**Hand-over after the customer visit: height-adjustable coilover shock absorber**

The customer sells suspension kits to owners who lower and stiffen road cars. They want one coilover shock absorber, 20,000 units a year, at a works cost of no more than €60 each. Their buyers fit and set it at home.

**It must fit**
- The spring tower: 4 mm sheet with a 60 mm centre hole and three holes for M10 x 1.25 threads on a 104 mm circle. There is 40 mm free above the tower's lower face.
- The suspension arm: an M12 bolt through a fork 40 mm wide inside.
- The wheel arch: 140 mm across in the first 20 mm under the tower, 115 mm below that.
- Length at full droop, bolt centre to tower face: 500 mm or less at the lowest setting.

**It must do**
- Ride height adjustable over at least 70 mm with hand tools, with no loss of wheel travel.
- Stroke of at least 70 mm.
- Spring rate between 90 and 130 N/mm, for 4,000 N standing on the corner. The spring stays seated at full droop and never closes solid.
- Damping at 0.3 m/s: 900 to 1,400 N in rebound, 250 to 450 N in bump.
- Survive 2 m/s strokes and 18 kN pothole blows.
- Follow 12° of arm swing each way and 2° of lean at the tower, without rattling.
- Weigh 6 kg or less.
- Live with salt, water and grit. Dealers must be able to open it and renew the seals.

**The maker**

A mid-sized suspension firm. It has presses, CNC lathes and mills, welding, grinding, heat treatment, rubber and plastic moulding, powder metal, spring coiling, plating and painting. Its suppliers cast, forge, extrude, laser-cut and bend tube, and stock seals, bearings and fasteners.

---

**What the brief asks of the structure**

1. **Load cases.** The corner stands at 4,000 N. A pothole sends 18 kN up the unit. A 2 m/s rebound stroke pulls the rod down; I allow 140 bar above the piston. With a 32 mm bore and a 16 mm rod, that is 14 MPa x 603 mm² = 8.4 kN.

**Lowering the car without spending its travel**

2. **Height is set at the foot of the damper.** The cheap layout moves only the spring's lower perch. The car settles 27 mm into the stroke (4,000 / 116 − 7), so lowering it 70 mm that way needs 97 mm of stroke, and there are 80. Instead the damper body is an M52 x 2 screw in a separate lower mount. It goes 5 mm down and 76 mm up from the delivered setting, and still has 25 mm of thread inside the mount at the top. Nothing keeps an owner from going higher, until the body tears out of the mount: a 6 mm sight hole, its lower edge 25 mm below the mount's mouth, shows whether the thread still reaches it. Thread must fill the hole; smooth tube in it means too high, and the fitting sheet says so.

3. **The same thread carries the perch.** One thread serves height and preload. Two identical lock rings jam against the mount and the perch. Rings and perch have six notches for a hook spanner. An acetal washer lets the perch turn under the spring. Once the 7 mm of preload is on, a greased 6 mm pin, pressed through the perch's 9 mm rim into a blind hole in the body, keeps the perch from turning. Between the thread's root and the pin's chamfer the tube bears on 6 x 1.2 mm of it: at 355 MPa that holds 2.6 kN, or 62 Nm on the perch, where a 300 N pull on a 250 mm hook spanner gives 75. A second pin must go in opposite, or the thread's ridges be shown to carry the rest. Under the hole 1.8 mm of tube is left, which 25 bar of hot gas loads to 2.5 MPa x 21 / 1.8 = 29 MPa. The pin lies 3 mm inside the rim, out of reach of pliers, and a dealer draws it by the M4 thread in its end. The owner loses the preload setting, which the brief doesn't ask for.

**A damper that fits the length and the price**

4. **Twin tube, fixed valves.** A single-tube damper puts its gas in line with the stroke. The rod's 16 ml moves a floating piston 20 mm in a 32 mm bore, and the gas column must be several times that. It also needs a second sealed piston. Two tubes put oil and gas round the cylinder: 73 ml, 4.5 times what the rod displaces. Nitrogen at 5 bar pushes the rod out with only 100 N. The price rules out a damping adjuster.

5. **Tubes.** The pressure tube is S355, 35 x 32 mm: 14 MPa x 16 / 1.5 = 149 MPa. The outer tube is S355 too, because it is threaded and has a cap welded into its foot.

6. **Valves.** Piston and base valve are sintered steel, each with 6 inner and 12 outer ports of 2 mm. Drilling 18 holes in two parts, 20,000 times over, would cost far more than pressing them. The ports therefore run along the axis. Five 0.3 mm shims under the piston set rebound; eight under the base valve set bump. I estimate 1,100 N and 400 N at 0.3 m/s.

7. **Rod.** 42CrMo4, induction hardened, ground and hard chromed. The piston nut takes 20 Nm, of which its locking can eat 6; the rest clamps with about 14 / (0.2 x 0.008) = 8.8 kN, hardly more than the 8.4 kN pull. That the joint stays closed isn't shown, and a higher torque must be worked out. At full droop a urethane stop, backed by a collar crimped into the rod, meets the guide, so topping out spares the valves. The middles of guide bush and piston are then still 47 mm apart.

8. **A closure that opens again.** A rolled-over rim is cheaper, but must be cut off to renew a seal. A steel ring screws in on M45 x 1.5 and holds the rod seal, the O-ring and a rubber gas plug. The porous sintered guide lies wholly below it, inside the sealed space. At 80 Nm the ring clamps guide, pressure tube and base valve against the bottom cap with about 80 / (0.2 x 0.045) = 8.9 kN.

**A stiff spring in a 115 mm arch**

9. **Spring.** 12.5 mm chrome-silicon wire, 92 mm outside, 4.25 working coils and 6.25 in all. A 2° lean swings its foot out 6.5 mm each way, so it sweeps 105 mm of the arch's 115. Rate: 81,000 x 12.5⁴ / (8 x 79.5³ x 4.25) = 116 N/mm. Set with 7 mm of preload, it carries 87 x 116 = 10.1 kN at full stroke, at 1,050 MPa in shear. Preset wire of 1,950 MPa allows about 1,090. A 12 mm wire at the same force would see 13% more and fail that, so the wire stays thick, and must be preset and peened.

10. **Bump stop.** A urethane stop meets a steel cap on the damper after 55 mm. It has to add 8 kN to the spring's 10 to hold an 18 kN blow. I estimate 10 kN at 80 mm.

**Ends that lean without rattling**

11. **Top.** A spherical bearing costs more and rattles as it wears. Two natural rubber cushions grip the top plate between dished washers, and a 23 mm spacer sets their squeeze at 1.2 mm. A 2° lean moves a cushion's rim 0.7 mm, so it stays squeezed at rest; whether it does under the damper's pull, and once the rubber has set, is to be tested.

12. **Bottom.** A rubber bush, bonded to both its sleeves, twists with the arm. At 12° its inner face moves 2.2 mm across 5.5 mm of rubber. Swaging the outer sleeve afterwards puts the rubber in compression.

13. **Aluminium where it pays.** Top plate, upper seat, perch and rings are anodised 6061-T6. The plate alone would weigh 0.6 kg more in steel. The lower mount is welded, so it is steel.

14. **Grit.** A chloroprene boot with twelve folds covers the rod. Full stroke takes 6.7 mm of each fold's 9.7. A bead in each cuff sits in a groove and can slip round.

**How the pieces are made**

- Turned: rod, outer tube, mount sleeve, eye, closure, rings, perch, seat, plate, bush sleeves. Threads need run-outs. Outer tube and perch get their pin holes in the clamping that cuts their threads, so that the holes meet at 7 mm of preload and nowhere else.
- Cut from drawn tube: pressure tube (then honed) and spacer. Stock sizes.
- Pressed and sintered: piston, base valve, guide. Few levels; fits and seats finished afterwards.
- Blanked or pressed from sheet: shims, collar, end disc, caps, dished washers. One thickness, generous bends.
- Cold headed: studs, stem, valve rivet.
- Moulded: cushions, boot, bush rubber, stops, thrust washer.
- Spring coiled cold; isolator die-cut from rubber sheet; PTFE piston band closed into its groove in a hot die.
- Bought: nuts, hardened washers, lined guide bush, rod seal, O-ring, perch pin, gas plug and its screw.

**Order of assembly**

1. Weld the cap to the outer tube, and weld the lower mount; coat both.
2. Rivet the base valve's stack and press the valve into the pressure tube.
3. Fit stop, collar, shims, piston and nut to the rod.
4. Fill with oil, enter piston and guide, and lower this cartridge into the outer tube.
5. Screw in the closure, charge with nitrogen, press on the bump cap.
6. Screw on perch, rings and lower mount with its bush.
7. Press the studs into the plate; add lower cushion, spacer, washer, seat and isolator.
8. Fit thrust washer, bump stop, boot, spring and top mount; then upper cushion and washer. Tighten the rod nut to 50 Nm, holding the rod's flats.
9. Wind on the preload, pin the perch and lock the rings.

**Check against the brief**

| Target | Verdict |
|---|---|
| Tower and arm | Met: M10 x 1.25 studs on 104 mm; 44 mm washer in the 60 mm hole; rod ends 32 mm above the face; bush 40 mm long, 12.2 mm bore |
| Arch | Met: plate 124 mm, spring 105 mm with its lean |
| Length 500 mm | Met: 453 mm at the lowest setting |
| Height 70 mm | Met: 81 mm, stroke unchanged |
| Stroke 70 mm | Met: 80 mm |
| Spring rate | Met: 116 N/mm |
| Seated at droop | Met, with 812 N; the spring would come loose if the owner wound the perch down more than 7 mm, which the pin in point 3 is to prevent, once it withstands the spanner |
| Never solid | Met at the 80 mm stroke: 15 mm left, of which a 2° lean takes 1.6 mm on one side; the pin is to keep the perch from the top of its thread, where only about 4 mm would be left; that the bump stop holds the stroke to 80 mm is to be tested |
| Damping; 2 m/s | To be tested, once the piston nut's torque, the rebound shims' spacer and the upper cushion are put right |
| 18 kN blow | To be tested; the end disc of the lower mount bends hardest, and must first be made thicker: its 6 mm sees about 320 MPa with the rim held fast and 545 with it free, where S355 yields at 355 |
| Swing and lean | Room is there; rubber life and the cushions' squeeze under pull to be tested |
| 6 kg | Met: about 5.5 kg with its oil |
| Salt and grit | To be tested; the height thread, which the sight hole opens to grit, needs grease |
| Seal renewal | Met: with the pin drawn and the spring off, the cap knocks off, a needle through the gas plug lets out the nitrogen, and the closure unscrews |
| €60 | Not costed, which must be done before release; twin tubes, fixed valves, sintered valve bodies and rubber mounts serve it |

**Trade-offs I accept.** The spring works close to its limit. Deep bumps therefore use up its life, and how many it lasts is to be tested; if too few, the arch has room for a wider one. With the perch at the top of its thread it would be above the limit, at about 1,175 MPa. A broken spring can cut the tyre, so the same pin is to bar the way up too. Three more points stay open. The five rebound shims come near yield at 2 m/s; a thinner spacer, which stops them sooner, must be worked out. The upper cushion is small for its load: 8.4 kN on 742 mm² is 11 MPa, too much for natural rubber, so it must grow within the tower's 60 mm hole. The check shims are clamped discs, not sprung ones, and there is no non-return lip under the rod seal; the damping test must show that no gas gets into the cylinder.

design.py (build123d, millimetres) builds the pieces and their assembly, and ends with product, the parts list, where each made piece names the folder of its shop programs. Its other words: bodies: what moves as one, the first standing still; joins: how the copies of a body hold; joints: a tree, each at 0 in the pose drawn; stops: copies that meet at the end of a range; springs: their two ends; order: each copy with the way it comes from, and how far; show: about six seconds of the product at work; stands: false if it is held, hung or bolted down; mounted: what a wall, door or bench holds; flexes: a piece that bends as the hinge; part_of: the larger machine; carries: the load of its use; yearly: how many are made in a year; spec: the ratings, loads, sizes and flows of such a product.

FILE: design.py
"""Height-adjustable coilover: a twin-tube damper in a coil spring, fully extended."""
from math import cos, radians, tan

from build123d import *


EDGE = 0.5  # chamfer on turned edges
FLARE, FLARE_L = 0.8, 1.5  # 15 degree lead-in where a seal, bush or band enters a bore: on the diameter, length
PRESS, RUN, SLIP, LOOSE = 0.06, 0.04, 0.2, 0.4  # on the shaft: interference; play to run, to slip, and for pressed sheet

# Lower mount and its bush
EYE_D, EYE_BORE, EYE_W, EYE_ROUND = 42, 35, 30, 1.5
SHELL_BORE, SHELL_W, SHELL_EDGE = 32, 29, 0.3
BUSH_D, BUSH_BORE, BUSH_W = 21, 12.2, 40  # takes the suspension arm's M12 bolt
RUBBER_DIP, RUBBER_CUFF = 2, 1
CURED_D, CURED_BORE = 36, 33  # the shell while the rubber cures in it; swaging then squeezes the rubber by 8%
STEM_D = 19
FOOT_D, FOOT_H, FOOT_SINK = 24, 3.5, 4.5
PIN_D, DISC_D, DISC_T, DISC_SINK = 14, 52, 6, 2  # stem's pin and the end disc
WEEP_D, WEEP_R = 4, 17.5  # lets water out of the sleeve
MOUNT_D, MOUNT_L, MOUNT_Z, MOUNT_ROUND = 57, 126, 107, 1.5
MOUNT_THREAD_L = 108
MOUNT_GRIP, SIGHT_D = 25, 6  # the least thread in the mount; above that, thread fills the sight hole

# Damper body
BODY_D, BODY_PITCH, FLANKS = 52, 2, 60  # M52 x 2, the adjusting screw for preload and height
BODY_MINOR = BODY_D - BODY_PITCH
SCREW_D, SCREW_ROOT, SCREW_FLAT, NUT_FLAT = 51.8, 49.4, 0.4, 0.25  # the thread's crest, root and root flats
THREAD_LEAD = 1.2  # chamfer at its mouths
TUBE_Z, TUBE_L, TUBE_BORE = 120, 209, 42  # the tube ends inside the boot's cuff, below its folds
THREAD_END, BAND_END = 187, 199  # above the tube's foot
TAIL_D, TAIL_L = 49, 10  # plain foot of the tube
DISH_T, DISH_ANGLE, DISH_FLAT, DISH_ROUND = 3, 20, 23, 6  # dished washers and bottom cap
BOTTOM_D, BOTTOM_SINK = 44, 7
MOUTH_D, MOUTH_L, FUNNEL_START, FUNNEL_END = 42.5, 24, 9.5, 11  # seat of guide and O-ring, with its lead-in
CAP_BORE, CAP_T, CAP_H, CAP_HOLE, CAP_ROUND = 50, 0.8, 7.5, 20, 2  # pressed on, and knocked off for a rebuild
CAP_SEAT = CAP_BORE + 0.1  # tighter than a turned fit, as the drawn skirt gives
CYLINDER_D, BORE = 35, 32  # honed pressure tube

# Closure: solid steel, with both seals and the gas plug, so that the porous guide lies wholly inside
CLOSURE_D, CLOSURE_PITCH, CLOSURE_H, CLOSURE_BORE = 45, 1.5, 16, 22  # M45 x 1.5 6g/6H
CLOSURE_MINOR = CLOSURE_D - CLOSURE_PITCH  # the O-ring passes clear of these crests
CLOSURE_THREAD_L, SPANNER_PCD, SPANNER_HOLE = 8, 34, 4
CLOSURE_NOSE_D, CLOSURE_NOSE, CLOSURE_PROUD = MOUTH_D - SLIP, 7, 1
SEAL_D, SEAL_H = 28, 7  # H8 housing of the rod seal
CORD, GLAND_D, GLAND_H = 2, 39.3, 2.7  # O-ring 39 x 2 in its step
FILL_D, FILL_PITCH, FILL_DEPTH, FILL_THREAD_L, NEEDLE_HOLE = 5, 0.8, 7, 5.5, 1.5  # M5 port for the gassing needle
PLUG_D, PLUG_H, PLUG_SQUEEZE, PLUG_SCREW_L = 4.4, 4, 0.8, 3

# Rod guide
GUIDE_H, GUIDE_SPIGOT, GUIDE_BORE = 14, 7, 17
LINER_D, LINER_L = 18, 12  # the bush is pressed up against a lip
WELL_D, WELL_DEPTH, DRAIN_W = 36, 1, 4  # the well under seal and gas port opens to the reservoir through two flutes
SPAN = 47  # from the bush's middle to the piston's at full extension

# Valves
VALVE_HOLE, SHIM_T, SHIM_D, SHIM_SEAT, CHECK_D = 8, 0.3, 22, 20.4, 30
SHIM_BORE, PIVOT_D, PIVOT_T = 8.1, 11, 0.4  # the shims bend over this spacer, which also sets the check shim's lift
REBOUND_SHIMS, COMPRESSION_SHIMS = 5, 8  # about 1,100 N in rebound and 400 N in bump at 0.3 m/s
PORT_D, INNER_PCD, INNER_PORTS, OUTER_PCD, OUTER_PORTS = 2, 16, 6, 25, 12
GALLERY_W, GALLERY_DEPTH, WINDOW_D, BLEED_W, BLEED_DEPTH = 2.8, 0.8, 3, 3, 0.3
PISTON_D, PISTON_H, BAND_T, BAND_H = 31.4, 12, 1, 8
LAND_D = 30.8  # the band goes on over this upper land; the lower one backs it in rebound
BAND_BORE = BORE - RUN - 2 * BAND_T
BASE_D, BASE_H, BASE_SPIGOT, BASE_FIT, FEET_H, FEET_BORE, FEET_GAP = 38, 14, 4, BORE + 0.04, 7.5, 30, 8
FEET_TURN, PAD_Z = 45, 7  # the compression shims' seat stands proud between the feet
M8_AF, M8_NUT, M8_WASHER = 13, 8, (24, 8.4, 2)  # clamp the shims
BACKING = PIVOT_T + M8_WASHER[2]
RIVET_HEAD, RIVET_TAIL, RIVET_H = 14, 12, 2.5  # its plain shank centres the base valve's shims
RIVET_GRIP = BASE_H - PAD_Z + (COMPRESSION_SHIMS + 1) * SHIM_T + 2 * BACKING

# Rod and its stops
ROD_D, ROD_GROUND = 16, 15.93  # 16 f7 with its chrome
SPIGOT_L, SPIGOT_PITCH, SPIGOT_THREAD_L = 29, 1, 12  # M8 x 1 6g for the piston
RELIEF_D, RELIEF_W = 7.4, 1  # round groove that lets the washer lie flat on the shoulder
TIP_D, TIP_PITCH, TIP_THREAD_L, TIP_Z = 12, 1.25, 16, 511  # M12 x 1.25 6g
END_D, END_L, END_AF, FLATS_L = 10, 9, 8, 8  # two flats for an 8 mm spanner
CENTRE_DEPTH, ROD_LEAD = 2.5, 0.8
COLLAR_D, COLLAR_BORE, COLLAR_T = 28, 14, 4  # crimped into a groove of the rod, so that topping out spares the valves
REBOUND_D, REBOUND_BORE, REBOUND_H = 26, 15.5, 8
BUMP_D, BUMP_WAIST, BUMP_BORE, BUMP_H, BUMP_LOBES = 34, 30, 15.5, 56, 3  # bears about 10 kN at full stroke
STROKE = 80

# Collars, spring and boot
RING_D, RING_T = 68, 8
NOTCHES, NOTCH_W, NOTCH_DEPTH = 6, 8.5, 3.5  # for a hook spanner
NOTCH_ROUND = 1.6
PERCH_D, PERCH_T, PERCH_H, PERCH_Z, PILOT_D = 84, 9, 18, 278, 66
PERCH_PIN_D, PERCH_PIN_L, PERCH_PIN_R = 6, 16, 23  # keeps the perch from turning; its inner end's distance from the axis
PULL_D, PULL_DEPTH = 4, 8  # M4 thread by which a dealer draws the pin
THRUST_D, THRUST_T = 81, 2
SPRING_D, WIRE, COILS = 92, 12.5, 4.25  # one pitch between the closed ends
SPRING_FREE, PRELOAD = 180, 7
SPRING_L = SPRING_FREE - PRELOAD
FOLD_PITCH, FOLD_D, ROOT_D, FOLD_Z = 9.7, 59.5, 47, 14.5
FOLDS = 12  # they close round the bump stop, above the cap
BOOT_WALL, FOLD_ROUNDS = 1.6, (1.2, 0.2)  # radial, which is 1 square to the flanks; outside and inside of a crease
CUFF_D, CUFF_BORE, CUFF_H = 54, 52, 12
GROOVE_D, GROOVE_W, BEAD_GRIP = 48.8, 3, 0.8  # a bead in each cuff is captive in a groove, and slips round in it
VENT_D = 5  # the boot breathes and drains through its first and last fold

# Top mount
PLATE_D, PLATE_T = 124, 10
PLATE_BORE, BOSS_D, BOSS_H = 24, 54, 5  # the upper seat is pressed onto this ring
SEAT_D, SEAT_T, SEAT_H, SEAT_BORE, ISOLATOR_T = 86, 4, 27, 20, 3  # the seat's floor takes the bump stop
POCKET_D, POCKET_L = 47, 12.5  # room in the seat for the lower washer as the cushions give
NOSE_D, BARB_D, BARB_H, NECK_D = 38, 43.6, 7, 40.8  # hold the boot
SEAT_NECK = BARB_H + GROOVE_W
CUSHION_D, CUSHION_H = 39, 6.5
WASHER_D = 44  # its rim is trimmed upright
CUSHION_BORE, CUSHION_PILOT, SQUEEZE, SPACER_D, SPACER_BORE, WASHER_BORE = 17.5, 4, 1.2, 18, 13, 12.8
STUDS, STUD_PCD, STUD_D, STUD_PITCH, STUD_L = 3, 104, 10, 1.25, 32  # M10 x 1.25, for the spring tower
STUD_HOLE, STUD_POINT = 10.5, 1.5
STUD_HEAD_D, STUD_HEAD_H, STUD_SEAT_D, STUD_SINK = 16.5, 3, 17, 2
KNURL_D, KNURL_L = 10.6, 7  # a plain round for the knurl, whose crests stand at 10.9
STUD_NUT, ROD_NUT = (14, 20.5, 10), (17, 23, 13.5)  # across flats, flange, height
NUT_GAPS = (5.5, 5.5, 2.5)

# Heights in the product
EYE_Z = EYE_D / 2
DISC_Z = MOUNT_Z + DISC_SINK
STEM_L = DISC_Z - EYE_D
MOUNT_TOP, TUBE_TOP = MOUNT_Z + MOUNT_L, TUBE_Z + TUBE_L
SLOPE = tan(radians(DISH_ANGLE)) / 2  # of a dish, per mm of diameter
BOTTOM_Z = TUBE_Z + BOTTOM_SINK - (BOTTOM_D - LOOSE - DISH_FLAT) * SLOPE
BASE_Z = BOTTOM_Z + (FEET_BORE - DISH_FLAT) * SLOPE
CYLINDER_Z = BASE_Z + BASE_H - BASE_SPIGOT
CAP_Z = TUBE_TOP + CLOSURE_PROUD
CLOSURE_Z = CAP_Z - CLOSURE_H
GUIDE_Z = CLOSURE_Z - GUIDE_H
CYLINDER_L = round(GUIDE_Z + GUIDE_SPIGOT - CYLINDER_Z, 1)
PISTON_Z = GUIDE_Z + LINER_L / 2 - SPAN - PISTON_H / 2
ROD_Z = PISTON_Z + PISTON_H + SHIM_T + BACKING
COLLAR_Z = GUIDE_Z - REBOUND_H - COLLAR_T
SPRING_Z = PERCH_Z + PERCH_T + THRUST_T
PLATE_Z = SPRING_Z + SPRING_L + ISOLATOR_T + SEAT_T
PLATE_TOP = PLATE_Z + PLATE_T
SEAT_Z = PLATE_Z - SEAT_H
SHOULDER_Z = PLATE_Z - CUSHION_H - DISH_T
ROD_L, TIP_L = SHOULDER_Z - ROD_Z, TIP_Z - SHOULDER_Z
SPACER_L = PLATE_T + 2 * CUSHION_H
BOOT_Z = TUBE_Z + BAND_END
BOOT_L = SEAT_Z + SEAT_NECK - BOOT_Z

# Degrees about the axis
BODY_TURN, PERCH_TURN, SPRING_TURN, BOOT_TURN, ROD_TURN, PLATE_TURN, NUT_TURN = 10, -30, -110, 90, -60, -13, 30
PER_MM = 360 / BODY_PITCH

UP = (Align.CENTER, Align.CENTER, Align.MIN)


def at(z, turn=0):
    return Location((0, 0, z), (0, 0, turn))


def screwed(z):
    """On the adjusting thread, turned so that the flanks mesh."""
    return at(z, BODY_TURN + (z - TUBE_Z) * PER_MM)


def flipped(z):
    return Location((0, 0, z), (180, 0, 0))


def section(*corners):
    """A half section to revolve; each corner is (diameter, height) or (diameter, height, fillet)."""
    with BuildSketch(Plane.XZ) as half:
        Polygon(*[(d / 2, z) for d, z, *_ in corners], align=None)
        for d, z, radius in (corner for corner in corners if len(corner) == 3):
            fillet(half.vertices().sort_by_distance((d / 2, z))[0], radius)
    return half.sketch


def ring(d, bore, height):
    with BuildPart() as p:
        Cylinder(d / 2, height, align=UP)
        Hole(bore / 2)
    return p.part


def housing(d, depth):
    """A bore from below, with its lead-in."""
    return section((0, 0), (d + FLARE, 0), (d, FLARE_L), (d, depth), (0, depth))


def dish(d):
    """A pressed disc with its hollow side down; the hollow's flat lies at z = 0."""
    rim = -(d - DISH_FLAT) * SLOPE
    crown = DISH_FLAT + 2 * DISH_T * tan(radians(DISH_ANGLE / 2))
    return section((0, 0), (DISH_FLAT, 0, DISH_ROUND), (d, rim), (d, rim + DISH_T / cos(radians(DISH_ANGLE))),
                   (crown, DISH_T, DISH_ROUND + DISH_T), (0, DISH_T))


def hexagon(af, height):
    """A hexagon with its top corners chamfered at 30 degrees."""
    with BuildPart() as p:
        with BuildSketch():
            RegularPolygon(af / 2, 6, major_radius=False)
        extrude(amount=height)
        Cone(af / 2 + height / tan(radians(30)), af / 2 - 0.1, height, align=UP, mode=Mode.INTERSECT)
    return p.part


def thread_groove(root, flat, depth, start, end):
    """The adjusting thread's groove, turn by turn; its depth is negative in a nut."""
    mouth, half = root + 2 * depth, flat / 2 + abs(depth) * tan(radians(FLANKS / 2))
    with BuildPart() as turn:
        sweep(section((root, -flat / 2), (mouth, -half), (mouth, half), (root, flat / 2)),
              Edge.make_helix(BODY_PITCH, BODY_PITCH, BODY_D / 2), is_frenet=True)
    return [Pos(0, 0, start + i * BODY_PITCH) * turn.part for i in range(round((end - start) / BODY_PITCH))]


def nut_groove(start, end):
    return thread_groove(BODY_D, NUT_FLAT, -0.55 * BODY_PITCH, start, end)


def nut_bore(height):
    mouth = BODY_MINOR + 2 * THREAD_LEAD
    return section((0, 0), (mouth, 0), (BODY_MINOR, THREAD_LEAD), (BODY_MINOR, height - THREAD_LEAD), (mouth, height), (0, height))


def notches(d):
    with BuildSketch() as s:
        with PolarLocations(d / 2, NOTCHES):
            RectangleRounded(2 * NOTCH_DEPTH, NOTCH_W, NOTCH_ROUND)
    return s.sketch


def ports():
    """Inner ports lead down to the shim stack, outer ports up to the check shim."""
    with BuildSketch() as s:
        Circle(SHIM_BORE / 2)
        with PolarLocations(INNER_PCD / 2, INNER_PORTS):
            Circle(PORT_D / 2)
        with PolarLocations(OUTER_PCD / 2, OUTER_PORTS, 180 / OUTER_PORTS):
            Circle(PORT_D / 2)
    return s.sketch


def oilways(bottom, top):
    """The ports of a valve body, and the ring galleries that join them under the shims."""
    draft = 2 * GALLERY_DEPTH * tan(radians(12))
    upper = [(pcd - GALLERY_W, pcd + GALLERY_W, top, -GALLERY_DEPTH) for pcd in (INNER_PCD, OUTER_PCD)]
    with BuildPart() as p:
        extrude(ports(), top + GALLERY_DEPTH, both=True)
        for bore, d, z, depth in (*upper, (INNER_PCD - GALLERY_W, SHIM_SEAT, bottom, GALLERY_DEPTH)):
            revolve(section((bore - draft, z - depth), (d + draft, z - depth), (d - draft, z + depth), (bore + draft, z + depth)))
    return p.part


def guide_outline():
    with BuildSketch() as s:
        Circle((MOUTH_D - SLIP) / 2)
        with PolarLocations(MOUTH_D / 2, 2):
            RectangleRounded(MOUTH_D - CYLINDER_D, DRAIN_W, 1, mode=Mode.SUBTRACT)
    return s.sketch


def make_eye():
    with BuildPart() as p:
        Cylinder(EYE_D / 2, EYE_W)
        fillet(p.edges().filter_by(GeomType.CIRCLE), EYE_ROUND)
        Hole(EYE_BORE / 2)
        chamfer(p.edges(Select.LAST).filter_by(GeomType.CIRCLE), EDGE)
    return p.part


def make_bush_shell(d=EYE_BORE + PRESS, bore=SHELL_BORE):
    with BuildPart() as p:
        Cylinder(d / 2, SHELL_W)
        chamfer(p.edges().filter_by(GeomType.CIRCLE), SHELL_EDGE)
        Hole(bore / 2)
    return p.part


def make_bush_sleeve():
    with BuildPart() as p:
        Cylinder(BUSH_D / 2, BUSH_W)
        Hole(BUSH_BORE / 2)
        chamfer(p.edges().filter_by(GeomType.CIRCLE), EDGE)
    return p.part


def make_bush_rubber():
    rim, tip = SHELL_W / 2 - EDGE, BUSH_W / 2 - RUBBER_DIP
    with BuildPart() as p:
        revolve(section((BUSH_D, 0), (CURED_BORE, 0), (CURED_BORE, rim), (SHELL_BORE - 2 * RUBBER_CUFF, rim),
                        ((SHELL_BORE + BUSH_D) / 2, rim - RUBBER_DIP, 1), (BUSH_D + 2 * RUBBER_CUFF, tip), (BUSH_D, tip)))
        mirror(about=Plane.XY)
    return p.part


def stem_corners():
    top = STEM_L + DISC_T
    return [(0, -FOOT_SINK), (FOOT_D, -FOOT_SINK), (FOOT_D, 0, 4), (STEM_D, FOOT_H, 1), (STEM_D, STEM_L, EDGE),
            (PIN_D - LOOSE, STEM_L), (PIN_D - LOOSE, top, EDGE), (0, top)]


def make_stem():
    with BuildPart() as p:
        revolve(section(*stem_corners()))
        with Locations((0, 0, -EYE_D / 2)):
            Cylinder(EYE_D / 2, EYE_W, rotation=(90, 0, 0), mode=Mode.SUBTRACT)
    return p.part


def make_end_disc():
    with BuildPart() as p:
        add(ring(DISC_D - LOOSE, PIN_D, DISC_T))
        with Locations((0, WEEP_R)):
            Hole(WEEP_D / 2)
    return p.part


def make_mount_sleeve():
    with BuildPart() as p:
        Cylinder(MOUNT_D / 2, MOUNT_L, align=UP)
        fillet(p.edges().sort_by(Axis.Z)[0], MOUNT_ROUND)
        chamfer(p.edges().sort_by(Axis.Z)[-1], EDGE)
        with Locations((0, 0, MOUNT_L)):
            CounterSinkHole(BODY_MINOR / 2, BODY_MINOR / 2 + THREAD_LEAD, counter_sink_angle=90)
        Cylinder(DISC_D / 2, DISC_SINK + DISC_T, align=UP, mode=Mode.SUBTRACT)
        add(nut_groove(MOUNT_L - MOUNT_THREAD_L, MOUNT_L + BODY_PITCH), mode=Mode.SUBTRACT)
        with Locations((0, 0, MOUNT_L - MOUNT_GRIP + SIGHT_D / 2)):  # sight hole
            Cylinder(SIGHT_D / 2, MOUNT_D, rotation=(-90, 0, 0), align=UP, mode=Mode.SUBTRACT)
    return p.part


def make_outer_tube():
    lead, ledge = (SCREW_D - TAIL_D) / 2, BAND_END + GROOVE_W
    mouth = [(0, 0), (CLOSURE_D, 0), (CLOSURE_D, CLOSURE_THREAD_L), (CLOSURE_MINOR, CLOSURE_THREAD_L), (CLOSURE_MINOR, FUNNEL_START),
             (MOUTH_D, FUNNEL_END), (MOUTH_D, MOUTH_L), (0, MOUTH_L)]
    with BuildPart() as p:
        revolve(section((0, 0), (TAIL_D, 0), (TAIL_D, TAIL_L), (SCREW_D, TAIL_L + lead), (SCREW_D, BAND_END), (GROOVE_D, BAND_END),
                        (GROOVE_D, ledge), (CAP_SEAT, ledge), (CAP_SEAT, TUBE_L), (0, TUBE_L)))
        rims = p.edges().filter_by(GeomType.CIRCLE).sort_by(Axis.Z)
        chamfer([rims[0], rims[-1]], EDGE)
        Hole(TUBE_BORE / 2)
        revolve(section(*[(d, TUBE_L - z) for d, z in mouth]), mode=Mode.SUBTRACT)
        Cylinder(BOTTOM_D / 2, BOTTOM_SINK, align=UP, mode=Mode.SUBTRACT)
        add(thread_groove(SCREW_ROOT, SCREW_FLAT, 0.65 * BODY_PITCH, TAIL_L - 1.5 * BODY_PITCH, THREAD_END), mode=Mode.SUBTRACT)
        with Locations(at(PERCH_Z + PERCH_T / 2 - TUBE_Z, -BODY_TURN) * Pos(PERCH_PIN_R - SLIP, 0, 0)):  # blind hole for the perch's pin
            Cylinder((PERCH_PIN_D + SLIP) / 2, PERCH_PIN_L, rotation=(0, 90, 0), align=UP, mode=Mode.SUBTRACT)
    return p.part


def make_bottom_cap():
    with BuildPart() as p:
        revolve(dish(BOTTOM_D - LOOSE))
    return p.part


def make_pressure_tube():
    with BuildPart() as p:
        add(ring(CYLINDER_D, BORE, CYLINDER_L))
        chamfer(p.edges().filter_by(GeomType.CIRCLE), SHELL_EDGE)
        with Locations((0, 0, CYLINDER_L - FLARE_L)):
            Cone(BORE / 2, (BORE + FLARE) / 2, FLARE_L, align=UP, mode=Mode.SUBTRACT)
    return p.part


def make_base_valve(stock=0):
    ledge, spigot, pad, top = BASE_H - BASE_SPIGOT, BASE_FIT + 2 * stock, PAD_Z - stock, BASE_H + stock
    with BuildPart() as p:
        revolve(section((0, FEET_H), (FEET_BORE, FEET_H), (FEET_BORE, 0), (BASE_D, (BASE_D - FEET_BORE) * SLOPE),
                        (BASE_D, ledge), (spigot, ledge), (spigot, top), (0, top)))
        with PolarLocations(0, 2, FEET_TURN, 180):  # oil reaches the reservoir between four feet
            Box(BASE_D + 1, FEET_GAP, FEET_H, align=UP, mode=Mode.SUBTRACT)
        with Locations((0, 0, pad)):
            Cone(SHIM_D / 2, (SHIM_D + SLIP) / 2, FEET_H - pad, align=UP)
        add(oilways(PAD_Z, BASE_H), mode=Mode.SUBTRACT)
    return p.part


def rivet_head():
    return [(0, -RIVET_H), (RIVET_HEAD, -RIVET_H, EDGE), (RIVET_HEAD, 0), (VALVE_HOLE, 0, SLIP)]

def make_valve_rivet():
    top = RIVET_GRIP + RIVET_H
    with BuildPart() as p:
        revolve(section(*rivet_head(), (VALVE_HOLE, RIVET_GRIP), (RIVET_TAIL, RIVET_GRIP), (RIVET_TAIL, top, 1), (0, top)))
    return p.part


def make_piston(stock=0):
    with BuildPart() as p:
        with Locations((0, 0, -stock)):
            Cylinder(PISTON_D / 2, PISTON_H + 2 * stock, align=UP)
        add(oilways(0, PISTON_H), mode=Mode.SUBTRACT)
        with PolarLocations(SHIM_D / 2, 1, 180 / INNER_PORTS):  # bleed notch across the shim's seat
            Box(BLEED_W, BLEED_W, 2 * BLEED_DEPTH, mode=Mode.SUBTRACT)
        if not stock:
            with Locations((0, 0, (PISTON_H - BAND_H) / 2)):
                add([make_piston_band(), ring(BORE, LAND_D, PISTON_H)], mode=Mode.SUBTRACT)
    return p.part


def make_piston_band():
    return ring(BORE - RUN, BAND_BORE, BAND_H)


def make_valve_shim():
    return ring(SHIM_D, SHIM_BORE, SHIM_T)


def make_check_shim():
    with BuildPart() as p:
        add(ring(CHECK_D, SHIM_BORE, SHIM_T))
        with PolarLocations(INNER_PCD / 2, INNER_PORTS):  # windows keep the inner ports open
            Hole(WINDOW_D / 2)
    return p.part


def make_shim_spacer():
    return ring(PIVOT_D, SHIM_BORE, PIVOT_T)


def make_rebound_collar():
    return ring(COLLAR_D, COLLAR_BORE, COLLAR_T)

def make_rebound_stop():
    with BuildPart() as p:
        Cone(REBOUND_D / 2, REBOUND_D / 2 - SLIP, REBOUND_H, align=UP)
        with Locations((0, 0, REBOUND_H)):  # its lead-in keeps it off the guide bush
            CounterSinkHole(REBOUND_BORE / 2, LINER_D / 2 + SLIP, counter_sink_angle=90)
    return p.part


def make_rod():
    top = ROD_L + TIP_L
    with BuildPart() as p:
        Cylinder(ROD_GROUND / 2, ROD_L, align=UP)
        with Locations((0, 0, -SPIGOT_L)):
            Cylinder(VALVE_HOLE / 2, SPIGOT_L, align=UP)
        with Locations((0, 0, ROD_L)):
            Cylinder(TIP_D / 2, TIP_L - END_L, align=UP)
        foot, _, shoulder, tip = p.edges().filter_by(GeomType.CIRCLE).group_by(Axis.Z)
        chamfer(foot + tip, ROD_LEAD)
        fillet(shoulder.sort_by(SortBy.RADIUS)[0], EDGE)
        with Locations((0, 0, top - END_L)):
            Cylinder(END_D / 2, END_L, align=UP)
        chamfer(p.edges().sort_by(Axis.Z)[-1], EDGE)
        with Locations((0, 0, top - FLATS_L)), PolarLocations(END_AF, 2):
            Box(END_AF, END_D, FLATS_L, align=UP, mode=Mode.SUBTRACT)
        with BuildSketch(Plane.XZ), Locations((VALVE_HOLE / 2 + RELIEF_W, -RELIEF_W / 2)):
            SlotOverall(VALVE_HOLE - RELIEF_D + 2 * RELIEF_W, RELIEF_W)
        revolve(mode=Mode.SUBTRACT)
        with Locations((0, 0, COLLAR_Z - ROD_Z)):
            add(make_rebound_collar(), mode=Mode.SUBTRACT)
        with Locations(at(top - CENTRE_DEPTH), flipped(CENTRE_DEPTH - SPIGOT_L)):  # centre holes
            Cone(0, CENTRE_DEPTH * tan(radians(30)), CENTRE_DEPTH, align=UP, mode=Mode.SUBTRACT)
    return p.part


def make_rod_guide(stock=0):
    with BuildPart() as p:
        Cylinder((BORE - RUN) / 2 + stock, GUIDE_SPIGOT, align=UP)
        extrude(at(GUIDE_SPIGOT) * guide_outline(), GUIDE_H - GUIDE_SPIGOT)
        Hole(GUIDE_BORE / 2)
        with Locations((0, 0, GUIDE_H - WELL_DEPTH)):
            Cone(WELL_D / 2, WELL_D / 2 + SLIP, WELL_DEPTH, align=UP, mode=Mode.SUBTRACT)
        if not stock:
            chamfer(p.edges().group_by(Axis.Z)[0].sort_by(SortBy.RADIUS)[-1], EDGE)
            revolve(housing(LINER_D, LINER_L), mode=Mode.SUBTRACT)
    return p.part


def make_closure_ring():
    lead, core = (CLOSURE_D - CLOSURE_NOSE_D) / 2, (FILL_D - FILL_PITCH) / 2
    with BuildPart() as p:
        revolve(section((CLOSURE_BORE, 0), (GLAND_D, 0), (GLAND_D, GLAND_H), (CLOSURE_NOSE_D, GLAND_H), (CLOSURE_NOSE_D, CLOSURE_NOSE),
                        (CLOSURE_D, CLOSURE_NOSE + lead), (CLOSURE_D, CLOSURE_H - lead), (CLOSURE_NOSE_D, CLOSURE_H),
                        (CLOSURE_BORE, CLOSURE_H)))
        revolve(housing(SEAL_D, FLARE_L + SEAL_H), mode=Mode.SUBTRACT)
        with Locations((0, 0, CLOSURE_H)), PolarLocations(SPANNER_PCD / 2, 2, 90):
            Hole(SPANNER_HOLE / 2, SPANNER_HOLE)
        with Locations((SPANNER_PCD / 2, 0, CLOSURE_H)):
            Hole(FILL_D / 2, FILL_THREAD_L)
            with Locations((0, 0, -FILL_DEPTH)):
                CounterSinkHole(NEEDLE_HOLE / 2, core, counter_sink_angle=118)
    return p.part


def make_bump_cap(hole=CAP_HOLE, depth=CAP_H):
    d = CAP_BORE + 2 * CAP_T
    with BuildPart() as p:
        revolve(section((hole, 0), (CAP_BORE, 0, CAP_ROUND), (CAP_BORE, -depth), (d, -depth), (d, CAP_T, CAP_ROUND + CAP_T),
                        (hole, CAP_T)))
    return p.part


def make_lock_ring():
    with BuildPart() as p:
        Cylinder(RING_D / 2, RING_T, align=UP)
        chamfer(p.edges().filter_by(GeomType.CIRCLE), EDGE)
        extrude(notches(RING_D), RING_T, mode=Mode.SUBTRACT)
        revolve(nut_bore(RING_T), mode=Mode.SUBTRACT)
        add(nut_groove(-BODY_PITCH, RING_T + BODY_PITCH), mode=Mode.SUBTRACT)
    return p.part


def make_perch():
    with BuildPart() as p:
        Cylinder(PERCH_D / 2, PERCH_T, align=UP)
        chamfer(p.edges().filter_by(GeomType.CIRCLE), EDGE)
        Cylinder(PILOT_D / 2, PERCH_H, align=UP)
        chamfer(p.edges().sort_by(Axis.Z)[-1], EDGE)
        extrude(notches(PERCH_D), PERCH_T, mode=Mode.SUBTRACT)
        revolve(nut_bore(PERCH_H), mode=Mode.SUBTRACT)
        add(nut_groove(-BODY_PITCH, PERCH_H + BODY_PITCH), rotation=(0, 0, BODY_TURN - PERCH_TURN), mode=Mode.SUBTRACT)
        with Locations(at(PERCH_T / 2, -PERCH_TURN)):  # the pin's hole, between two notches
            Cylinder(PERCH_PIN_D / 2, PERCH_D, rotation=(0, 90, 0), align=UP, mode=Mode.SUBTRACT)
    return p.part


def make_thrust_washer():
    return ring(THRUST_D, PILOT_D + 2 * EDGE, THRUST_T)


def make_spring():
    return ring(SPRING_D, SPRING_D - 2 * WIRE, SPRING_L)


def make_boot(vented=True):
    folds = [(ROOT_D if i % 2 else FOLD_D, FOLD_Z + i * FOLD_PITCH / 2, i % 2) for i in range(2 * FOLDS)]
    outside = [(d, z, FOLD_ROUNDS[root]) for d, z, root in folds]
    inside = [(d - 2 * BOOT_WALL, z, FOLD_ROUNDS[1 - root]) for d, z, root in reversed(folds)]
    lower, upper, lip = GROOVE_D - BEAD_GRIP, NECK_D - BEAD_GRIP, BOOT_L - GROOVE_W
    with BuildPart() as p:
        revolve(section((lower, 0), (CUFF_D, 0), (CUFF_D, CUFF_H), *outside, (ROOT_D, BOOT_L), (upper, BOOT_L), (upper, lip),
                        (ROOT_D - 2 * BOOT_WALL, lip), *inside, (CUFF_BORE, CUFF_H + 1), (CUFF_BORE, GROOVE_W), (lower, GROOVE_W)))
        if vented:
            with BuildSketch(Plane.YZ), Locations((0, folds[0][1]), (0, folds[-2][1])):
                Circle(VENT_D / 2)
            extrude(amount=FOLD_D, mode=Mode.SUBTRACT)
    return p.part


def make_bump_stop():
    lobes = [(BUMP_D if i % 2 else BUMP_WAIST, i * BUMP_H / BUMP_LOBES / 2, 5) for i in range(1, 2 * BUMP_LOBES)]
    with BuildPart() as p:
        revolve(section((0, 0), (BUMP_WAIST, 0), *lobes, (BUMP_WAIST, BUMP_H), (0, BUMP_H)))
        Hole(BUMP_BORE / 2)
    return p.part


def make_isolator():
    return ring(SEAT_D, PILOT_D, ISOLATOR_T)


def seat_corners(neck=NECK_D):
    flange = SEAT_H - SEAT_T
    return [(NOSE_D, 0), (BARB_D, BARB_H - 1), (BARB_D, BARB_H), (neck, BARB_H), (neck, SEAT_NECK), (PILOT_D, SEAT_NECK),
            (PILOT_D, flange), (SEAT_D, flange)]


def make_upper_seat():
    step, floor = SEAT_H - BOSS_H - EDGE, SEAT_H - POCKET_L
    with BuildPart() as p:
        revolve(section((SEAT_BORE, 0), *seat_corners(), (SEAT_D, SEAT_H), (BOSS_D, SEAT_H), (BOSS_D, step), (POCKET_D, step),
                        (POCKET_D, floor), (SEAT_BORE, floor)))
        chamfer(p.faces().sort_by(Axis.Z)[-1].edges().filter_by(GeomType.CIRCLE), EDGE)
    return p.part


def make_top_plate():
    with BuildPart() as p:
        Cylinder(PLATE_D / 2, PLATE_T, align=UP)
        Hole(PLATE_BORE / 2)
        chamfer(p.edges().filter_by(GeomType.CIRCLE), EDGE)
        with Locations((0, 0, -BOSS_H)):
            add(ring(BOSS_D + PRESS, POCKET_D, BOSS_H))
        chamfer(p.edges().group_by(Axis.Z)[0], EDGE)
        with PolarLocations(STUD_PCD / 2, STUDS):
            Hole(STUD_HOLE / 2)
            Cylinder(STUD_SEAT_D / 2, STUD_SINK, align=UP, mode=Mode.SUBTRACT)
    return p.part


def stud_corners(shank):
    return [(0, -STUD_HEAD_H), (STUD_HEAD_D, -STUD_HEAD_H, 1), (STUD_HEAD_D, 0), (KNURL_D, 0), (KNURL_D, KNURL_L), (STUD_D, KNURL_L + 1),
            (shank, KNURL_L + 2), (shank, STUD_L - STUD_POINT), (STUD_D - 2, STUD_L), (0, STUD_L)]


def make_stud():
    with BuildPart() as p:
        revolve(section(*stud_corners(STUD_D)))
    return p.part


def make_cushion():
    top = CUSHION_H + SQUEEZE
    with BuildPart() as p:
        revolve(section((CUSHION_BORE, -CUSHION_PILOT), (PLATE_BORE, -CUSHION_PILOT), (PLATE_BORE, 0), (CUSHION_D, 0, 1.5),
                        (CUSHION_D, top - (CUSHION_D - DISH_FLAT) * SLOPE, 1.5), (DISH_FLAT, top, DISH_ROUND), (CUSHION_BORE, top)))
    return p.part


def make_dished_washer():
    with BuildPart() as p:
        revolve(dish(WASHER_D))
        Hole(WASHER_BORE / 2)
    return p.part


def make_spacer_sleeve():
    return ring(SPACER_D, SPACER_BORE, SPACER_L)


# Bought parts
def make_flange_nut(d, af, flange, height):
    with BuildPart() as p:
        add(hexagon(af, height))
        revolve(section((0, 0), (flange, 0), (flange, 1.3, EDGE), (af - 1, 3), (0, 3)))
        with Locations((0, 0, height)):
            CounterSinkHole(d / 2, d / 2 + EDGE, counter_sink_angle=90)
    return p.part


def make_nut():
    with BuildPart() as p:
        add(hexagon(M8_AF, M8_NUT))
        Hole(VALVE_HOLE / 2)
    return p.part


def make_perch_pin():
    with BuildPart() as p:
        Cylinder(PERCH_PIN_D / 2, PERCH_PIN_L, align=UP)
        chamfer(p.edges().filter_by(GeomType.CIRCLE), EDGE)
        with Locations((0, 0, PERCH_PIN_L)):
            Hole(PULL_D / 2, PULL_DEPTH)
    return p.part


def make_gas_plug():
    with BuildPart() as p:
        Cylinder(PLUG_D / 2, PLUG_H, align=UP)
    return p.part


def make_plug_screw():
    with BuildPart() as p:
        with BuildSketch():
            Circle(FILL_D / 2)
            RegularPolygon(FILL_D / 4, 6, major_radius=False, mode=Mode.SUBTRACT)
        extrude(amount=PLUG_SCREW_L)
    return p.part


def make_rod_seal():
    lip = ROD_D - 1  # an oil lip below, a scraper lip above
    with BuildPart() as p:
        revolve(section((ROD_D + 1, 0), (ROD_D + 4, 0), (ROD_D + 4, SEAL_H / 2), (SEAL_D - 4, SEAL_H / 2), (SEAL_D - 4, 0),
                        (SEAL_D + SLIP, 0), (SEAL_D + SLIP, SEAL_H), (lip, SEAL_H), (ROD_D + 1, SEAL_H - 2), (lip, 1.5)))
    return p.part


def make_o_ring():
    with BuildPart() as p:
        Torus((GLAND_D + MOUTH_D) / 4, CORD / 2)
    return p.part


if __name__ == "__main__":
    across = Location((0, 0, EYE_Z), (90, 0, 0))
    plate = at(PLATE_Z, PLATE_TURN)
    studs = [plate * place for place in PolarLocations(STUD_PCD / 2, STUDS)]
    under_base, over_base = BASE_Z + PAD_Z - COMPRESSION_SHIMS * SHIM_T, BASE_Z + BASE_H + SHIM_T
    under_piston, over_piston = PISTON_Z - REBOUND_SHIMS * SHIM_T, PISTON_Z + PISTON_H + SHIM_T
    port = Location((SPANNER_PCD / 2, 0, CAP_Z - FILL_DEPTH))
    shim, check, spacer, stop_washer = make_valve_shim(), make_check_shim(), make_shim_spacer(), ring(*M8_WASHER)
    lock_ring, cushion, washer = make_lock_ring(), make_cushion(), make_dished_washer()
    stud, stud_nut = make_stud(), make_flange_nut(STUD_D, *STUD_NUT)
    assembly = Compound(children=[
        across * make_eye(),  # Eye-1
        across * make_bush_shell(),  # Bush shell-1
        across * make_bush_rubber(),  # Bush rubber-1
        across * make_bush_sleeve(),  # Bush sleeve-1
        at(EYE_D) * make_stem(),  # Stem-1
        at(DISC_Z) * make_end_disc(),  # End disc-1
        screwed(MOUNT_Z) * make_mount_sleeve(),  # Mount sleeve-1
        screwed(TUBE_Z) * make_outer_tube(),  # Outer tube-1
        flipped(BOTTOM_Z) * make_bottom_cap(),  # Bottom cap-1
        at(under_base - BACKING) * make_valve_rivet(),  # Valve rivet-1
        at(under_base - BACKING) * stop_washer,  # Stop washer-1
        at(under_base - PIVOT_T) * spacer,  # Shim spacer-1
        *[at(under_base + i * SHIM_T) * shim for i in range(COMPRESSION_SHIMS)],  # Valve shim
        at(BASE_Z) * make_base_valve(),  # Base valve-1
        at(over_base - SHIM_T) * check,  # Check shim-1
        at(over_base) * spacer,  # Shim spacer-2
        at(over_base + PIVOT_T) * stop_washer,  # Stop washer-2
        at(CYLINDER_Z) * make_pressure_tube(),  # Pressure tube-1
        at(ROD_Z, ROD_TURN) * make_rod(),  # Rod-1
        at(COLLAR_Z + COLLAR_T) * make_rebound_stop(),  # Rebound stop-1
        at(COLLAR_Z) * make_rebound_collar(),  # Rebound collar-1
        at(over_piston + PIVOT_T) * stop_washer,  # Stop washer-3
        at(over_piston) * spacer,  # Shim spacer-3
        at(over_piston - SHIM_T) * check,  # Check shim-2
        at(PISTON_Z) * make_piston(),  # Piston-1
        at(PISTON_Z + (PISTON_H - BAND_H) / 2) * make_piston_band(),  # Piston band-1
        *[at(PISTON_Z - (i + 1) * SHIM_T) * shim for i in range(REBOUND_SHIMS)],  # Valve shim
        at(under_piston - PIVOT_T) * spacer,  # Shim spacer-4
        at(under_piston - BACKING) * stop_washer,  # Stop washer-4
        flipped(under_piston - BACKING) * make_nut(),  # Piston nut-1
        at(GUIDE_Z) * make_rod_guide(),  # Rod guide-1
        at(GUIDE_Z) * ring(LINER_D, ROD_D, LINER_L),  # Guide bush-1
        at(CLOSURE_Z + FLARE_L) * make_rod_seal(),  # Rod seal-1
        at(CLOSURE_Z + GLAND_H / 2) * make_o_ring(),  # O-ring-1
        at(CLOSURE_Z) * make_closure_ring(),  # Closure ring-1
        port * make_gas_plug(),  # Gas plug-1
        port * at(PLUG_H - PLUG_SQUEEZE) * make_plug_screw(),  # Plug screw-1
        at(CAP_Z) * make_bump_cap(),  # Bump cap-1
        screwed(MOUNT_TOP) * lock_ring,  # Lock ring-1
        screwed(PERCH_Z - RING_T) * lock_ring,  # Lock ring-2
        at(PERCH_Z, PERCH_TURN) * make_perch(),  # Perch-1
        Location((PERCH_PIN_R, 0, PERCH_Z + PERCH_T / 2), (0, 90, 0)) * make_perch_pin(),  # Perch pin-1
        at(PERCH_Z + PERCH_T) * make_thrust_washer(),  # Thrust washer-1
        at(SPRING_Z, SPRING_TURN) * make_spring(),  # Spring-1
        at(BOOT_Z, BOOT_TURN) * make_boot(),  # Boot-1
        at(SEAT_Z - BUMP_H) * make_bump_stop(),  # Bump stop-1
        at(SPRING_Z + SPRING_L) * make_isolator(),  # Isolator-1
        at(SEAT_Z) * make_upper_seat(),  # Upper seat-1
        flipped(SHOULDER_Z + DISH_T) * washer,  # Dished washer-1
        at(SHOULDER_Z + DISH_T) * make_spacer_sleeve(),  # Spacer sleeve-1
        flipped(PLATE_Z) * cushion,  # Cushion-1
        plate * make_top_plate(),  # Top plate-1
        at(PLATE_TOP) * cushion,  # Cushion-2
        at(PLATE_TOP + CUSHION_H) * washer,  # Dished washer-2
        at(PLATE_TOP + CUSHION_H + DISH_T, NUT_TURN) * make_flange_nut(TIP_D, *ROD_NUT),  # Rod nut-1
        *[place * at(STUD_SINK) * stud for place in studs],  # Stud
        *[place * at(PLATE_T + gap, NUT_TURN) * stud_nut for place, gap in zip(studs, NUT_GAPS)],  # Flange nut
    ])


def made(name, material, finish, **more):
    return {name: {"folder": name.lower().replace(" ", "_"), "material": material, "finish": finish, **more}}

def thread(male, d, pitch, start, end):
    return {"male": male, "d": d, "pitch": pitch, "from": [0, 0, start], "to": [0, 0, end]}


def nut(name, grams, d, pitch, height):
    return {"bought": name, "material": "steel", "finish": ZINC, "grams": grams, "threads": [thread(False, d, pitch, 0, height)]}


def screw(name, on, moves, low, high, **more):
    """A joint on the body thread, with its travel in mm."""
    return {"name": name, "type": "screw", "on": on, "moves": moves, "at": [0, 0, MOUNT_TOP], "axis": [0, 0, 1],
            "pitch": BODY_PITCH, "range": [low * PER_MM, high * PER_MM], **more}


def put(way, travel, *copies, **more):
    """One step for each copy, from above (1) or below (-1)."""
    return [{"put": [copy], "from": [0, 0, way], "travel": travel, **more} for copy in copies]


SWING, TILT = 15, 3  # degrees that the eye's bush and the cushions give each way
RING_ROOM = PERCH_Z - MOUNT_TOP - 2 * RING_T
LOWER, OUT = TUBE_Z - DISC_Z - DISC_T, MOUNT_TOP - TUBE_Z + 2  # the body screws in as far as the end disc, and right out of the mount
RAISE = MOUNT_TOP - TUBE_Z - TAIL_L - BODY_PITCH - MOUNT_GRIP  # at the highest setting thread still fills the sight hole
SHIMS = [f"Valve shim-{i + 1}" for i in range(COMPRESSION_SHIMS + REBOUND_SHIMS)]
ALUMINIUM, STEEL, ROD_STEEL = "aluminium 6061-T6", "structural steel S355", "alloy steel 42CrMo4"
ANODISED, RED, ZINC, RUBBER = "#c8142d anodised aluminium", "#e61e24 paint", "zinc steel", "black rubber"

product = {
    "name": "Height-adjustable coilover shock absorber",
    "yearly": 20000,
    "part_of": "car suspension",
    "pieces": {
        **made("Eye", STEEL, RED),
        **made("Stem", "mild steel S235", RED),
        **made("End disc", STEEL, RED),
        **made("Mount sleeve", STEEL, RED),
        **made("Bush shell", STEEL, ZINC, set=True),
        **made("Bush rubber", "rubber NR", RUBBER),
        **made("Bush sleeve", STEEL, ZINC),
        **made("Outer tube", STEEL, "blackened steel",  # black zinc outside, bare inside
               threads=[thread(False, CLOSURE_D, CLOSURE_PITCH, TUBE_L - CLOSURE_THREAD_L, TUBE_L)]),
        **made("Bottom cap", STEEL, "blackened steel"),  # black zinc with the tube
        **made("Pressure tube", STEEL, "steel"),
        **made("Base valve", "sintered steel", "blackened steel"),
        **made("Valve rivet", "cold-heading steel C10C", "steel", set=True),
        **made("Valve shim", "spring steel", "steel", flexible=True),
        **made("Check shim", "spring steel", "steel", flexible=True),
        **made("Shim spacer", "spring steel", "steel"),

        **made("Piston", "sintered steel", "blackened steel"),
        **made("Piston band", "PTFE", "dark grey plastic", set=True),
        **made("Rod", ROD_STEEL, "blackened steel", threads=[  # black ends, hard chrome between the shoulders
            thread(True, VALVE_HOLE, SPIGOT_PITCH, -SPIGOT_L, SPIGOT_THREAD_L - SPIGOT_L),
            thread(True, TIP_D, TIP_PITCH, ROD_L + TIP_L - END_L - TIP_THREAD_L, ROD_L + TIP_L - END_L)]),
        **made("Rebound collar", STEEL, "steel", set=True),
        **made("Rebound stop", "TPU", "#e8dcb0 plastic"),
        **made("Rod guide", "sintered steel", "blackened steel"),
        **made("Closure ring", "free-cutting steel 11SMnPb30", ZINC,
               threads=[thread(True, CLOSURE_D, CLOSURE_PITCH, CLOSURE_NOSE, CLOSURE_H)]),
        **made("Bump cap", "steel DC01", ZINC),
        **made("Lock ring", ALUMINIUM, ANODISED),
        **made("Perch", ALUMINIUM, ANODISED),
        **made("Thrust washer", "acetal (POM)", "dark grey plastic"),
        **made("Spring", "spring steel", "#0c0c0c paint"),  # 54SiCr6 wire of 1950 MPa, peened and preset
        **made("Boot", "rubber CR", RUBBER),
        **made("Bump stop", "TPU", "#e0c878 plastic"),  # solid urethane, 90 Shore A
        **made("Isolator", "rubber NR", RUBBER),
        **made("Upper seat", ALUMINIUM, ANODISED),
        **made("Top plate", ALUMINIUM, ANODISED),
        **made("Stud", "bolt steel 23MnB4", ZINC, threads=[thread(True, STUD_D, STUD_PITCH, KNURL_L + 1, STUD_L)]),
        **made("Cushion", "rubber NR", RUBBER),
        **made("Dished washer", "steel C45", "chrome"),
        **made("Spacer sleeve", STEEL, ZINC),
        "Piston nut": nut("all-metal lock nut ISO 10513 M8 x 1", 6, VALVE_HOLE, SPIGOT_PITCH, M8_NUT),
        "Rod nut": nut("all-metal lock nut with flange M12 x 1.25", 18, TIP_D, TIP_PITCH, ROD_NUT[2]),
        "Flange nut": nut("serrated flange nut M10 x 1.25", 10, STUD_D, STUD_PITCH, STUD_NUT[2]),
        "Stop washer": {"bought": "hardened washer ISO 7093 300 HV, 8.4 x 24 x 2", "material": "steel", "finish": "steel", "grams": 6},
        "O-ring": {"bought": "ORING 39x2", "material": "rubber NBR"},
        "Perch pin": {"bought": "dowel pin 6 x 16 with M4 pull-out thread and 0.5 mm chamfers", "material": "steel",
                      "finish": "steel", "grams": 3},
        "Guide bush": {"bought": "PTFE-lined wrapped bronze bush 16 x 18 x 12", "material": "phosphor bronze",
                       "finish": "bronze", "grams": 5},
        "Rod seal": {"bought": "double-lip rod seal 16 x 28 x 7 NBR", "material": "rubber NBR",
                     "finish": RUBBER, "grams": 6},  # with a steel insert and a garter spring
        "Gas plug": {"bought": "self-sealing rubber pellet for a gassing needle, 4.4 x 4", "material": "rubber NBR",
                     "finish": RUBBER, "grams": 0.1},
        "Plug screw": {"bought": "hollow set screw M5 x 3", "material": "steel", "finish": ZINC, "grams": 0.3,
                       "threads": [thread(True, FILL_D, FILL_PITCH, 0, PLUG_SCREW_L)]},
    },
    "bodies": {
        "arm": ["Bush sleeve-1"],
        "mount": ["Eye-1", "Stem-1", "End disc-1", "Mount sleeve-1", "Bush shell-1", "Bush rubber-1"],
        "damper": ["Outer tube-1", "Bottom cap-1", "Pressure tube-1", "Base valve-1", "Valve rivet-1", "Gas plug-1", "Plug screw-1",
                   "Stop washer-1", "Stop washer-2", "Shim spacer-1", "Shim spacer-2", "Check shim-1", *SHIMS[:COMPRESSION_SHIMS],
                   "Rod guide-1", "Guide bush-1", "Rod seal-1", "O-ring-1", "Closure ring-1", "Bump cap-1", "Boot-1", "Spring-1",
                   "Perch-1", "Perch pin-1", "Thrust washer-1"],
        "lower ring": ["Lock ring-1"],
        "upper ring": ["Lock ring-2"],
        "rod": ["Rod-1", "Rebound stop-1", "Rebound collar-1", "Shim spacer-3", "Check shim-2", "Piston-1", "Piston band-1",
                *SHIMS[COMPRESSION_SHIMS:], "Shim spacer-4", "Stop washer-3", "Stop washer-4", "Piston nut-1", "Bump stop-1",
                "Dished washer-1", "Dished washer-2", "Spacer sleeve-1", "Cushion-1", "Cushion-2", "Rod nut-1"],
        "top": ["Top plate-1", "Upper seat-1", "Isolator-1", "Stud-1", "Stud-2", "Stud-3",
                "Flange nut-1", "Flange nut-2", "Flange nut-3"],
    },
    "joins": [
        ["Stem-1", "Eye-1", "weld"], ["Stem-1", "End disc-1", "weld"],  # MIG, all round
        ["End disc-1", "Mount sleeve-1", "weld"], ["Bottom cap-1", "Outer tube-1", "weld"],
        ["Bush rubber-1", "Bush sleeve-1", "overmould"], ["Bush rubber-1", "Bush shell-1", "overmould"],
        ["Bush shell-1", "Eye-1", "press"], ["Base valve-1", "Pressure tube-1", "press"], ["Upper seat-1", "Top plate-1", "press"],
        ["Guide bush-1", "Rod guide-1", "press"], ["Rod seal-1", "Closure ring-1", "press"], ["Gas plug-1", "Closure ring-1", "press"],
        ["Bump cap-1", "Outer tube-1", "press"], ["Bump stop-1", "Rod-1", "press"], ["Rebound stop-1", "Rod-1", "press"],
        ["Valve rivet-1", "Stop washer-2", "stake"], ["Rebound collar-1", "Rod-1", "crimp"],
        ["Piston band-1", "Piston-1", "crimp"], ["Boot-1", "Outer tube-1", "snap"],
        ["Perch pin-1", "Perch-1", "press"],
        *[[f"Stud-{i + 1}", "Top plate-1", "press"] for i in range(STUDS)],
    ],
    "joints": [
        {"name": "swing", "type": "hinge", "on": "arm", "moves": "mount", "at": [0, 0, EYE_Z], "axis": [0, 1, 0],
         "range": [-SWING, SWING], "flexes": "Bush rubber-1"},
        screw("height", "mount", "damper", -LOWER, OUT, after={"height lock": LOWER * PER_MM},
              holds_by=["Lock ring-1", "Mount sleeve-1"], comes_out=True),
        screw("height lock", "damper", "lower ring", -RAISE, RING_ROOM, after={"height": RAISE * PER_MM}),
        screw("preload lock", "damper", "upper ring", -RING_ROOM, 0,
              holds_by=["Lock ring-2", "Perch-1"]),  # the perch itself is pinned to the body
        {"name": "stroke", "type": "turn-slide", "on": "damper", "moves": "rod", "at": [0, 0, GUIDE_Z], "axis": [0, 0, 1],
         "range": [-STROKE, 0]},
        {"name": "tilt", "type": "hinge", "on": "rod", "moves": "top", "at": [0, 0, PLATE_Z + PLATE_T / 2],
         "axis": [0, 1, 0], "range": [-TILT, TILT], "flexes": "Cushion-2"},  # both cushions give, and to every side
    ],
    "stops": [{"joint": "stroke.slide", "at": 0, "between": ["Rebound stop-1", "Rod guide-1"]},
              {"joint": "stroke.slide", "at": -STROKE, "between": ["Bump stop-1", "Bump cap-1"]}],
    "springs": [{"copy": "Spring-1", "from": ["damper", [0, 0, SPRING_Z]], "to": ["top", [0, 0, SPRING_Z + SPRING_L]]},
                # The boot is a bellows that folds with next to no force; its upper cuff snaps onto the seat
                {"copy": "Boot-1", "from": ["damper", [0, 0, BOOT_Z]], "to": ["top", [0, 0, BOOT_Z + BOOT_L]]}],
    "order": [
        {"put": ["Outer tube-1"]}, *put(-1, 20, "Bottom cap-1"),
        {"group": "piston", "steps": [{"put": ["Piston-1"]}, *put(1, 20, "Piston band-1")]},  # then through a hot sizing die
        {"group": "piston rod", "steps": [{"put": ["Rod-1"]}, *put(
            -1, 70, "Rebound stop-1", "Rebound collar-1", "Stop washer-3", "Shim spacer-3", "Check shim-2", "@piston",
            *SHIMS[COMPRESSION_SHIMS:], "Shim spacer-4", "Stop washer-4", "Piston nut-1")]},  # the nut takes 20 Nm
        {"group": "guide", "steps": [{"put": ["Rod guide-1"]}, *put(-1, 20, "Guide bush-1")]},
        {"group": "cylinder", "steps": [{"put": ["Stop washer-1"]}, *put(
            1, 40, "Shim spacer-1", *SHIMS[:COMPRESSION_SHIMS], "Base valve-1", "Check shim-1", "Shim spacer-2", "Stop washer-2"),
            *put(-1, 30, "Valve rivet-1"),  # pushes out the pin that the valve is stacked on
            *put(1, 230, "Pressure tube-1", "@piston rod", "@guide")]},  # filled with oil as they go in
        {"group": "closure", "steps": [{"put": ["Closure ring-1"]}, *put(-1, 20, "Rod seal-1", "O-ring-1"),
                                       *put(1, 20, "Gas plug-1", "Plug screw-1")]},
        # 145 ml of oil in all. Guide and closure ride on over a fitting sleeve; the closure takes 80 Nm with medium thread locker.
        # Before the cap goes on, a needle through the gas plug lets in nitrogen at 5 bar
        *put(1, 230, "@cylinder", "@closure", "Bump cap-1"),
        *put(-1, 190, "Perch-1", "Lock ring-2", "Lock ring-1", lead=BODY_PITCH, at=[0, 0, 0]),
        # Sleeve and shell stand in the mould, and the rubber is cured between them
        {"group": "bush", "steps": [{"put": ["Bush sleeve-1"]}, {"put": ["Bush rubber-1"], "from": [0, -1, 0], "travel": 50},
                                    {"put": ["Bush shell-1"], "from": [0, -1, 0], "travel": 50}]},
        {"group": "lower mount", "steps": [{"put": ["Eye-1"]}, *put(1, 20, "Stem-1", "End disc-1", "Mount sleeve-1"),
                                           {"put": ["@bush"], "from": [0, -1, 0], "travel": 60}]},
        *put(-1, 120, "@lower mount", lead=BODY_PITCH, at=[0, 0, 0]),
        {"group": "top mount", "steps": [{"put": ["Top plate-1"]}, *put(
            -1, 40, "Stud-1", "Stud-2", "Stud-3", "Cushion-1", "Spacer sleeve-1", "Dished washer-1", "Upper seat-1", "Isolator-1")]},
        # With the perch wound down the boot's upper cuff stands above the spring; the preload is wound on last
        *put(1, 240, "Thrust washer-1", "Bump stop-1", "Boot-1", "Spring-1", "@top mount"),
        *put(1, 60, "Cushion-2", "Dished washer-2", "Rod nut-1"),  # the nut takes 50 Nm
        {"put": ["Perch pin-1"], "from": [1, 0, 0], "travel": 40},  # greased, and pressed in once the preload is on
        *put(1, 60, "Flange nut-1", "Flange nut-2", "Flange nut-3"),
    ],
    "show": [{"move": {"stroke.slide": -60}, "seconds": 1}, {"move": {"stroke.slide": 0}, "seconds": 1.4},
             {"move": {"height lock": 720}, "seconds": 0.9}, {"move": {"height": -720}, "seconds": 1.5},
             {"move": {"stroke.slide": -40}, "seconds": 0.6}, {"move": {"stroke.slide": 0}, "seconds": 0.9}],
    "stands": False,
    "mounted": ["Bush sleeve-1"],  # the car also holds the plate, with its tower clamped under the flange nuts
    "carries": [{"on": ["Top plate-1"], "newtons": 4000}],
    "spec": {"size": [PLATE_D, PLATE_D, TIP_Z], "grams": 5500, "mates": [["Stud-1", "M10x1.25"], ["Top plate-1", f"PCD {STUD_PCD}"]],
             "loads": [{"in": "Pressure tube-1", "bar": 140},  # rebound at 2 m/s
                       {"in": "Outer tube-1", "bar": 25}],  # hot gas at full bump
             "flows": [{"of": "oil", "bar": 5, "in": [CHECK_D / 2, 0, ROD_Z + 5], "out": [0, 0, ROD_Z - STROKE]}]},
}
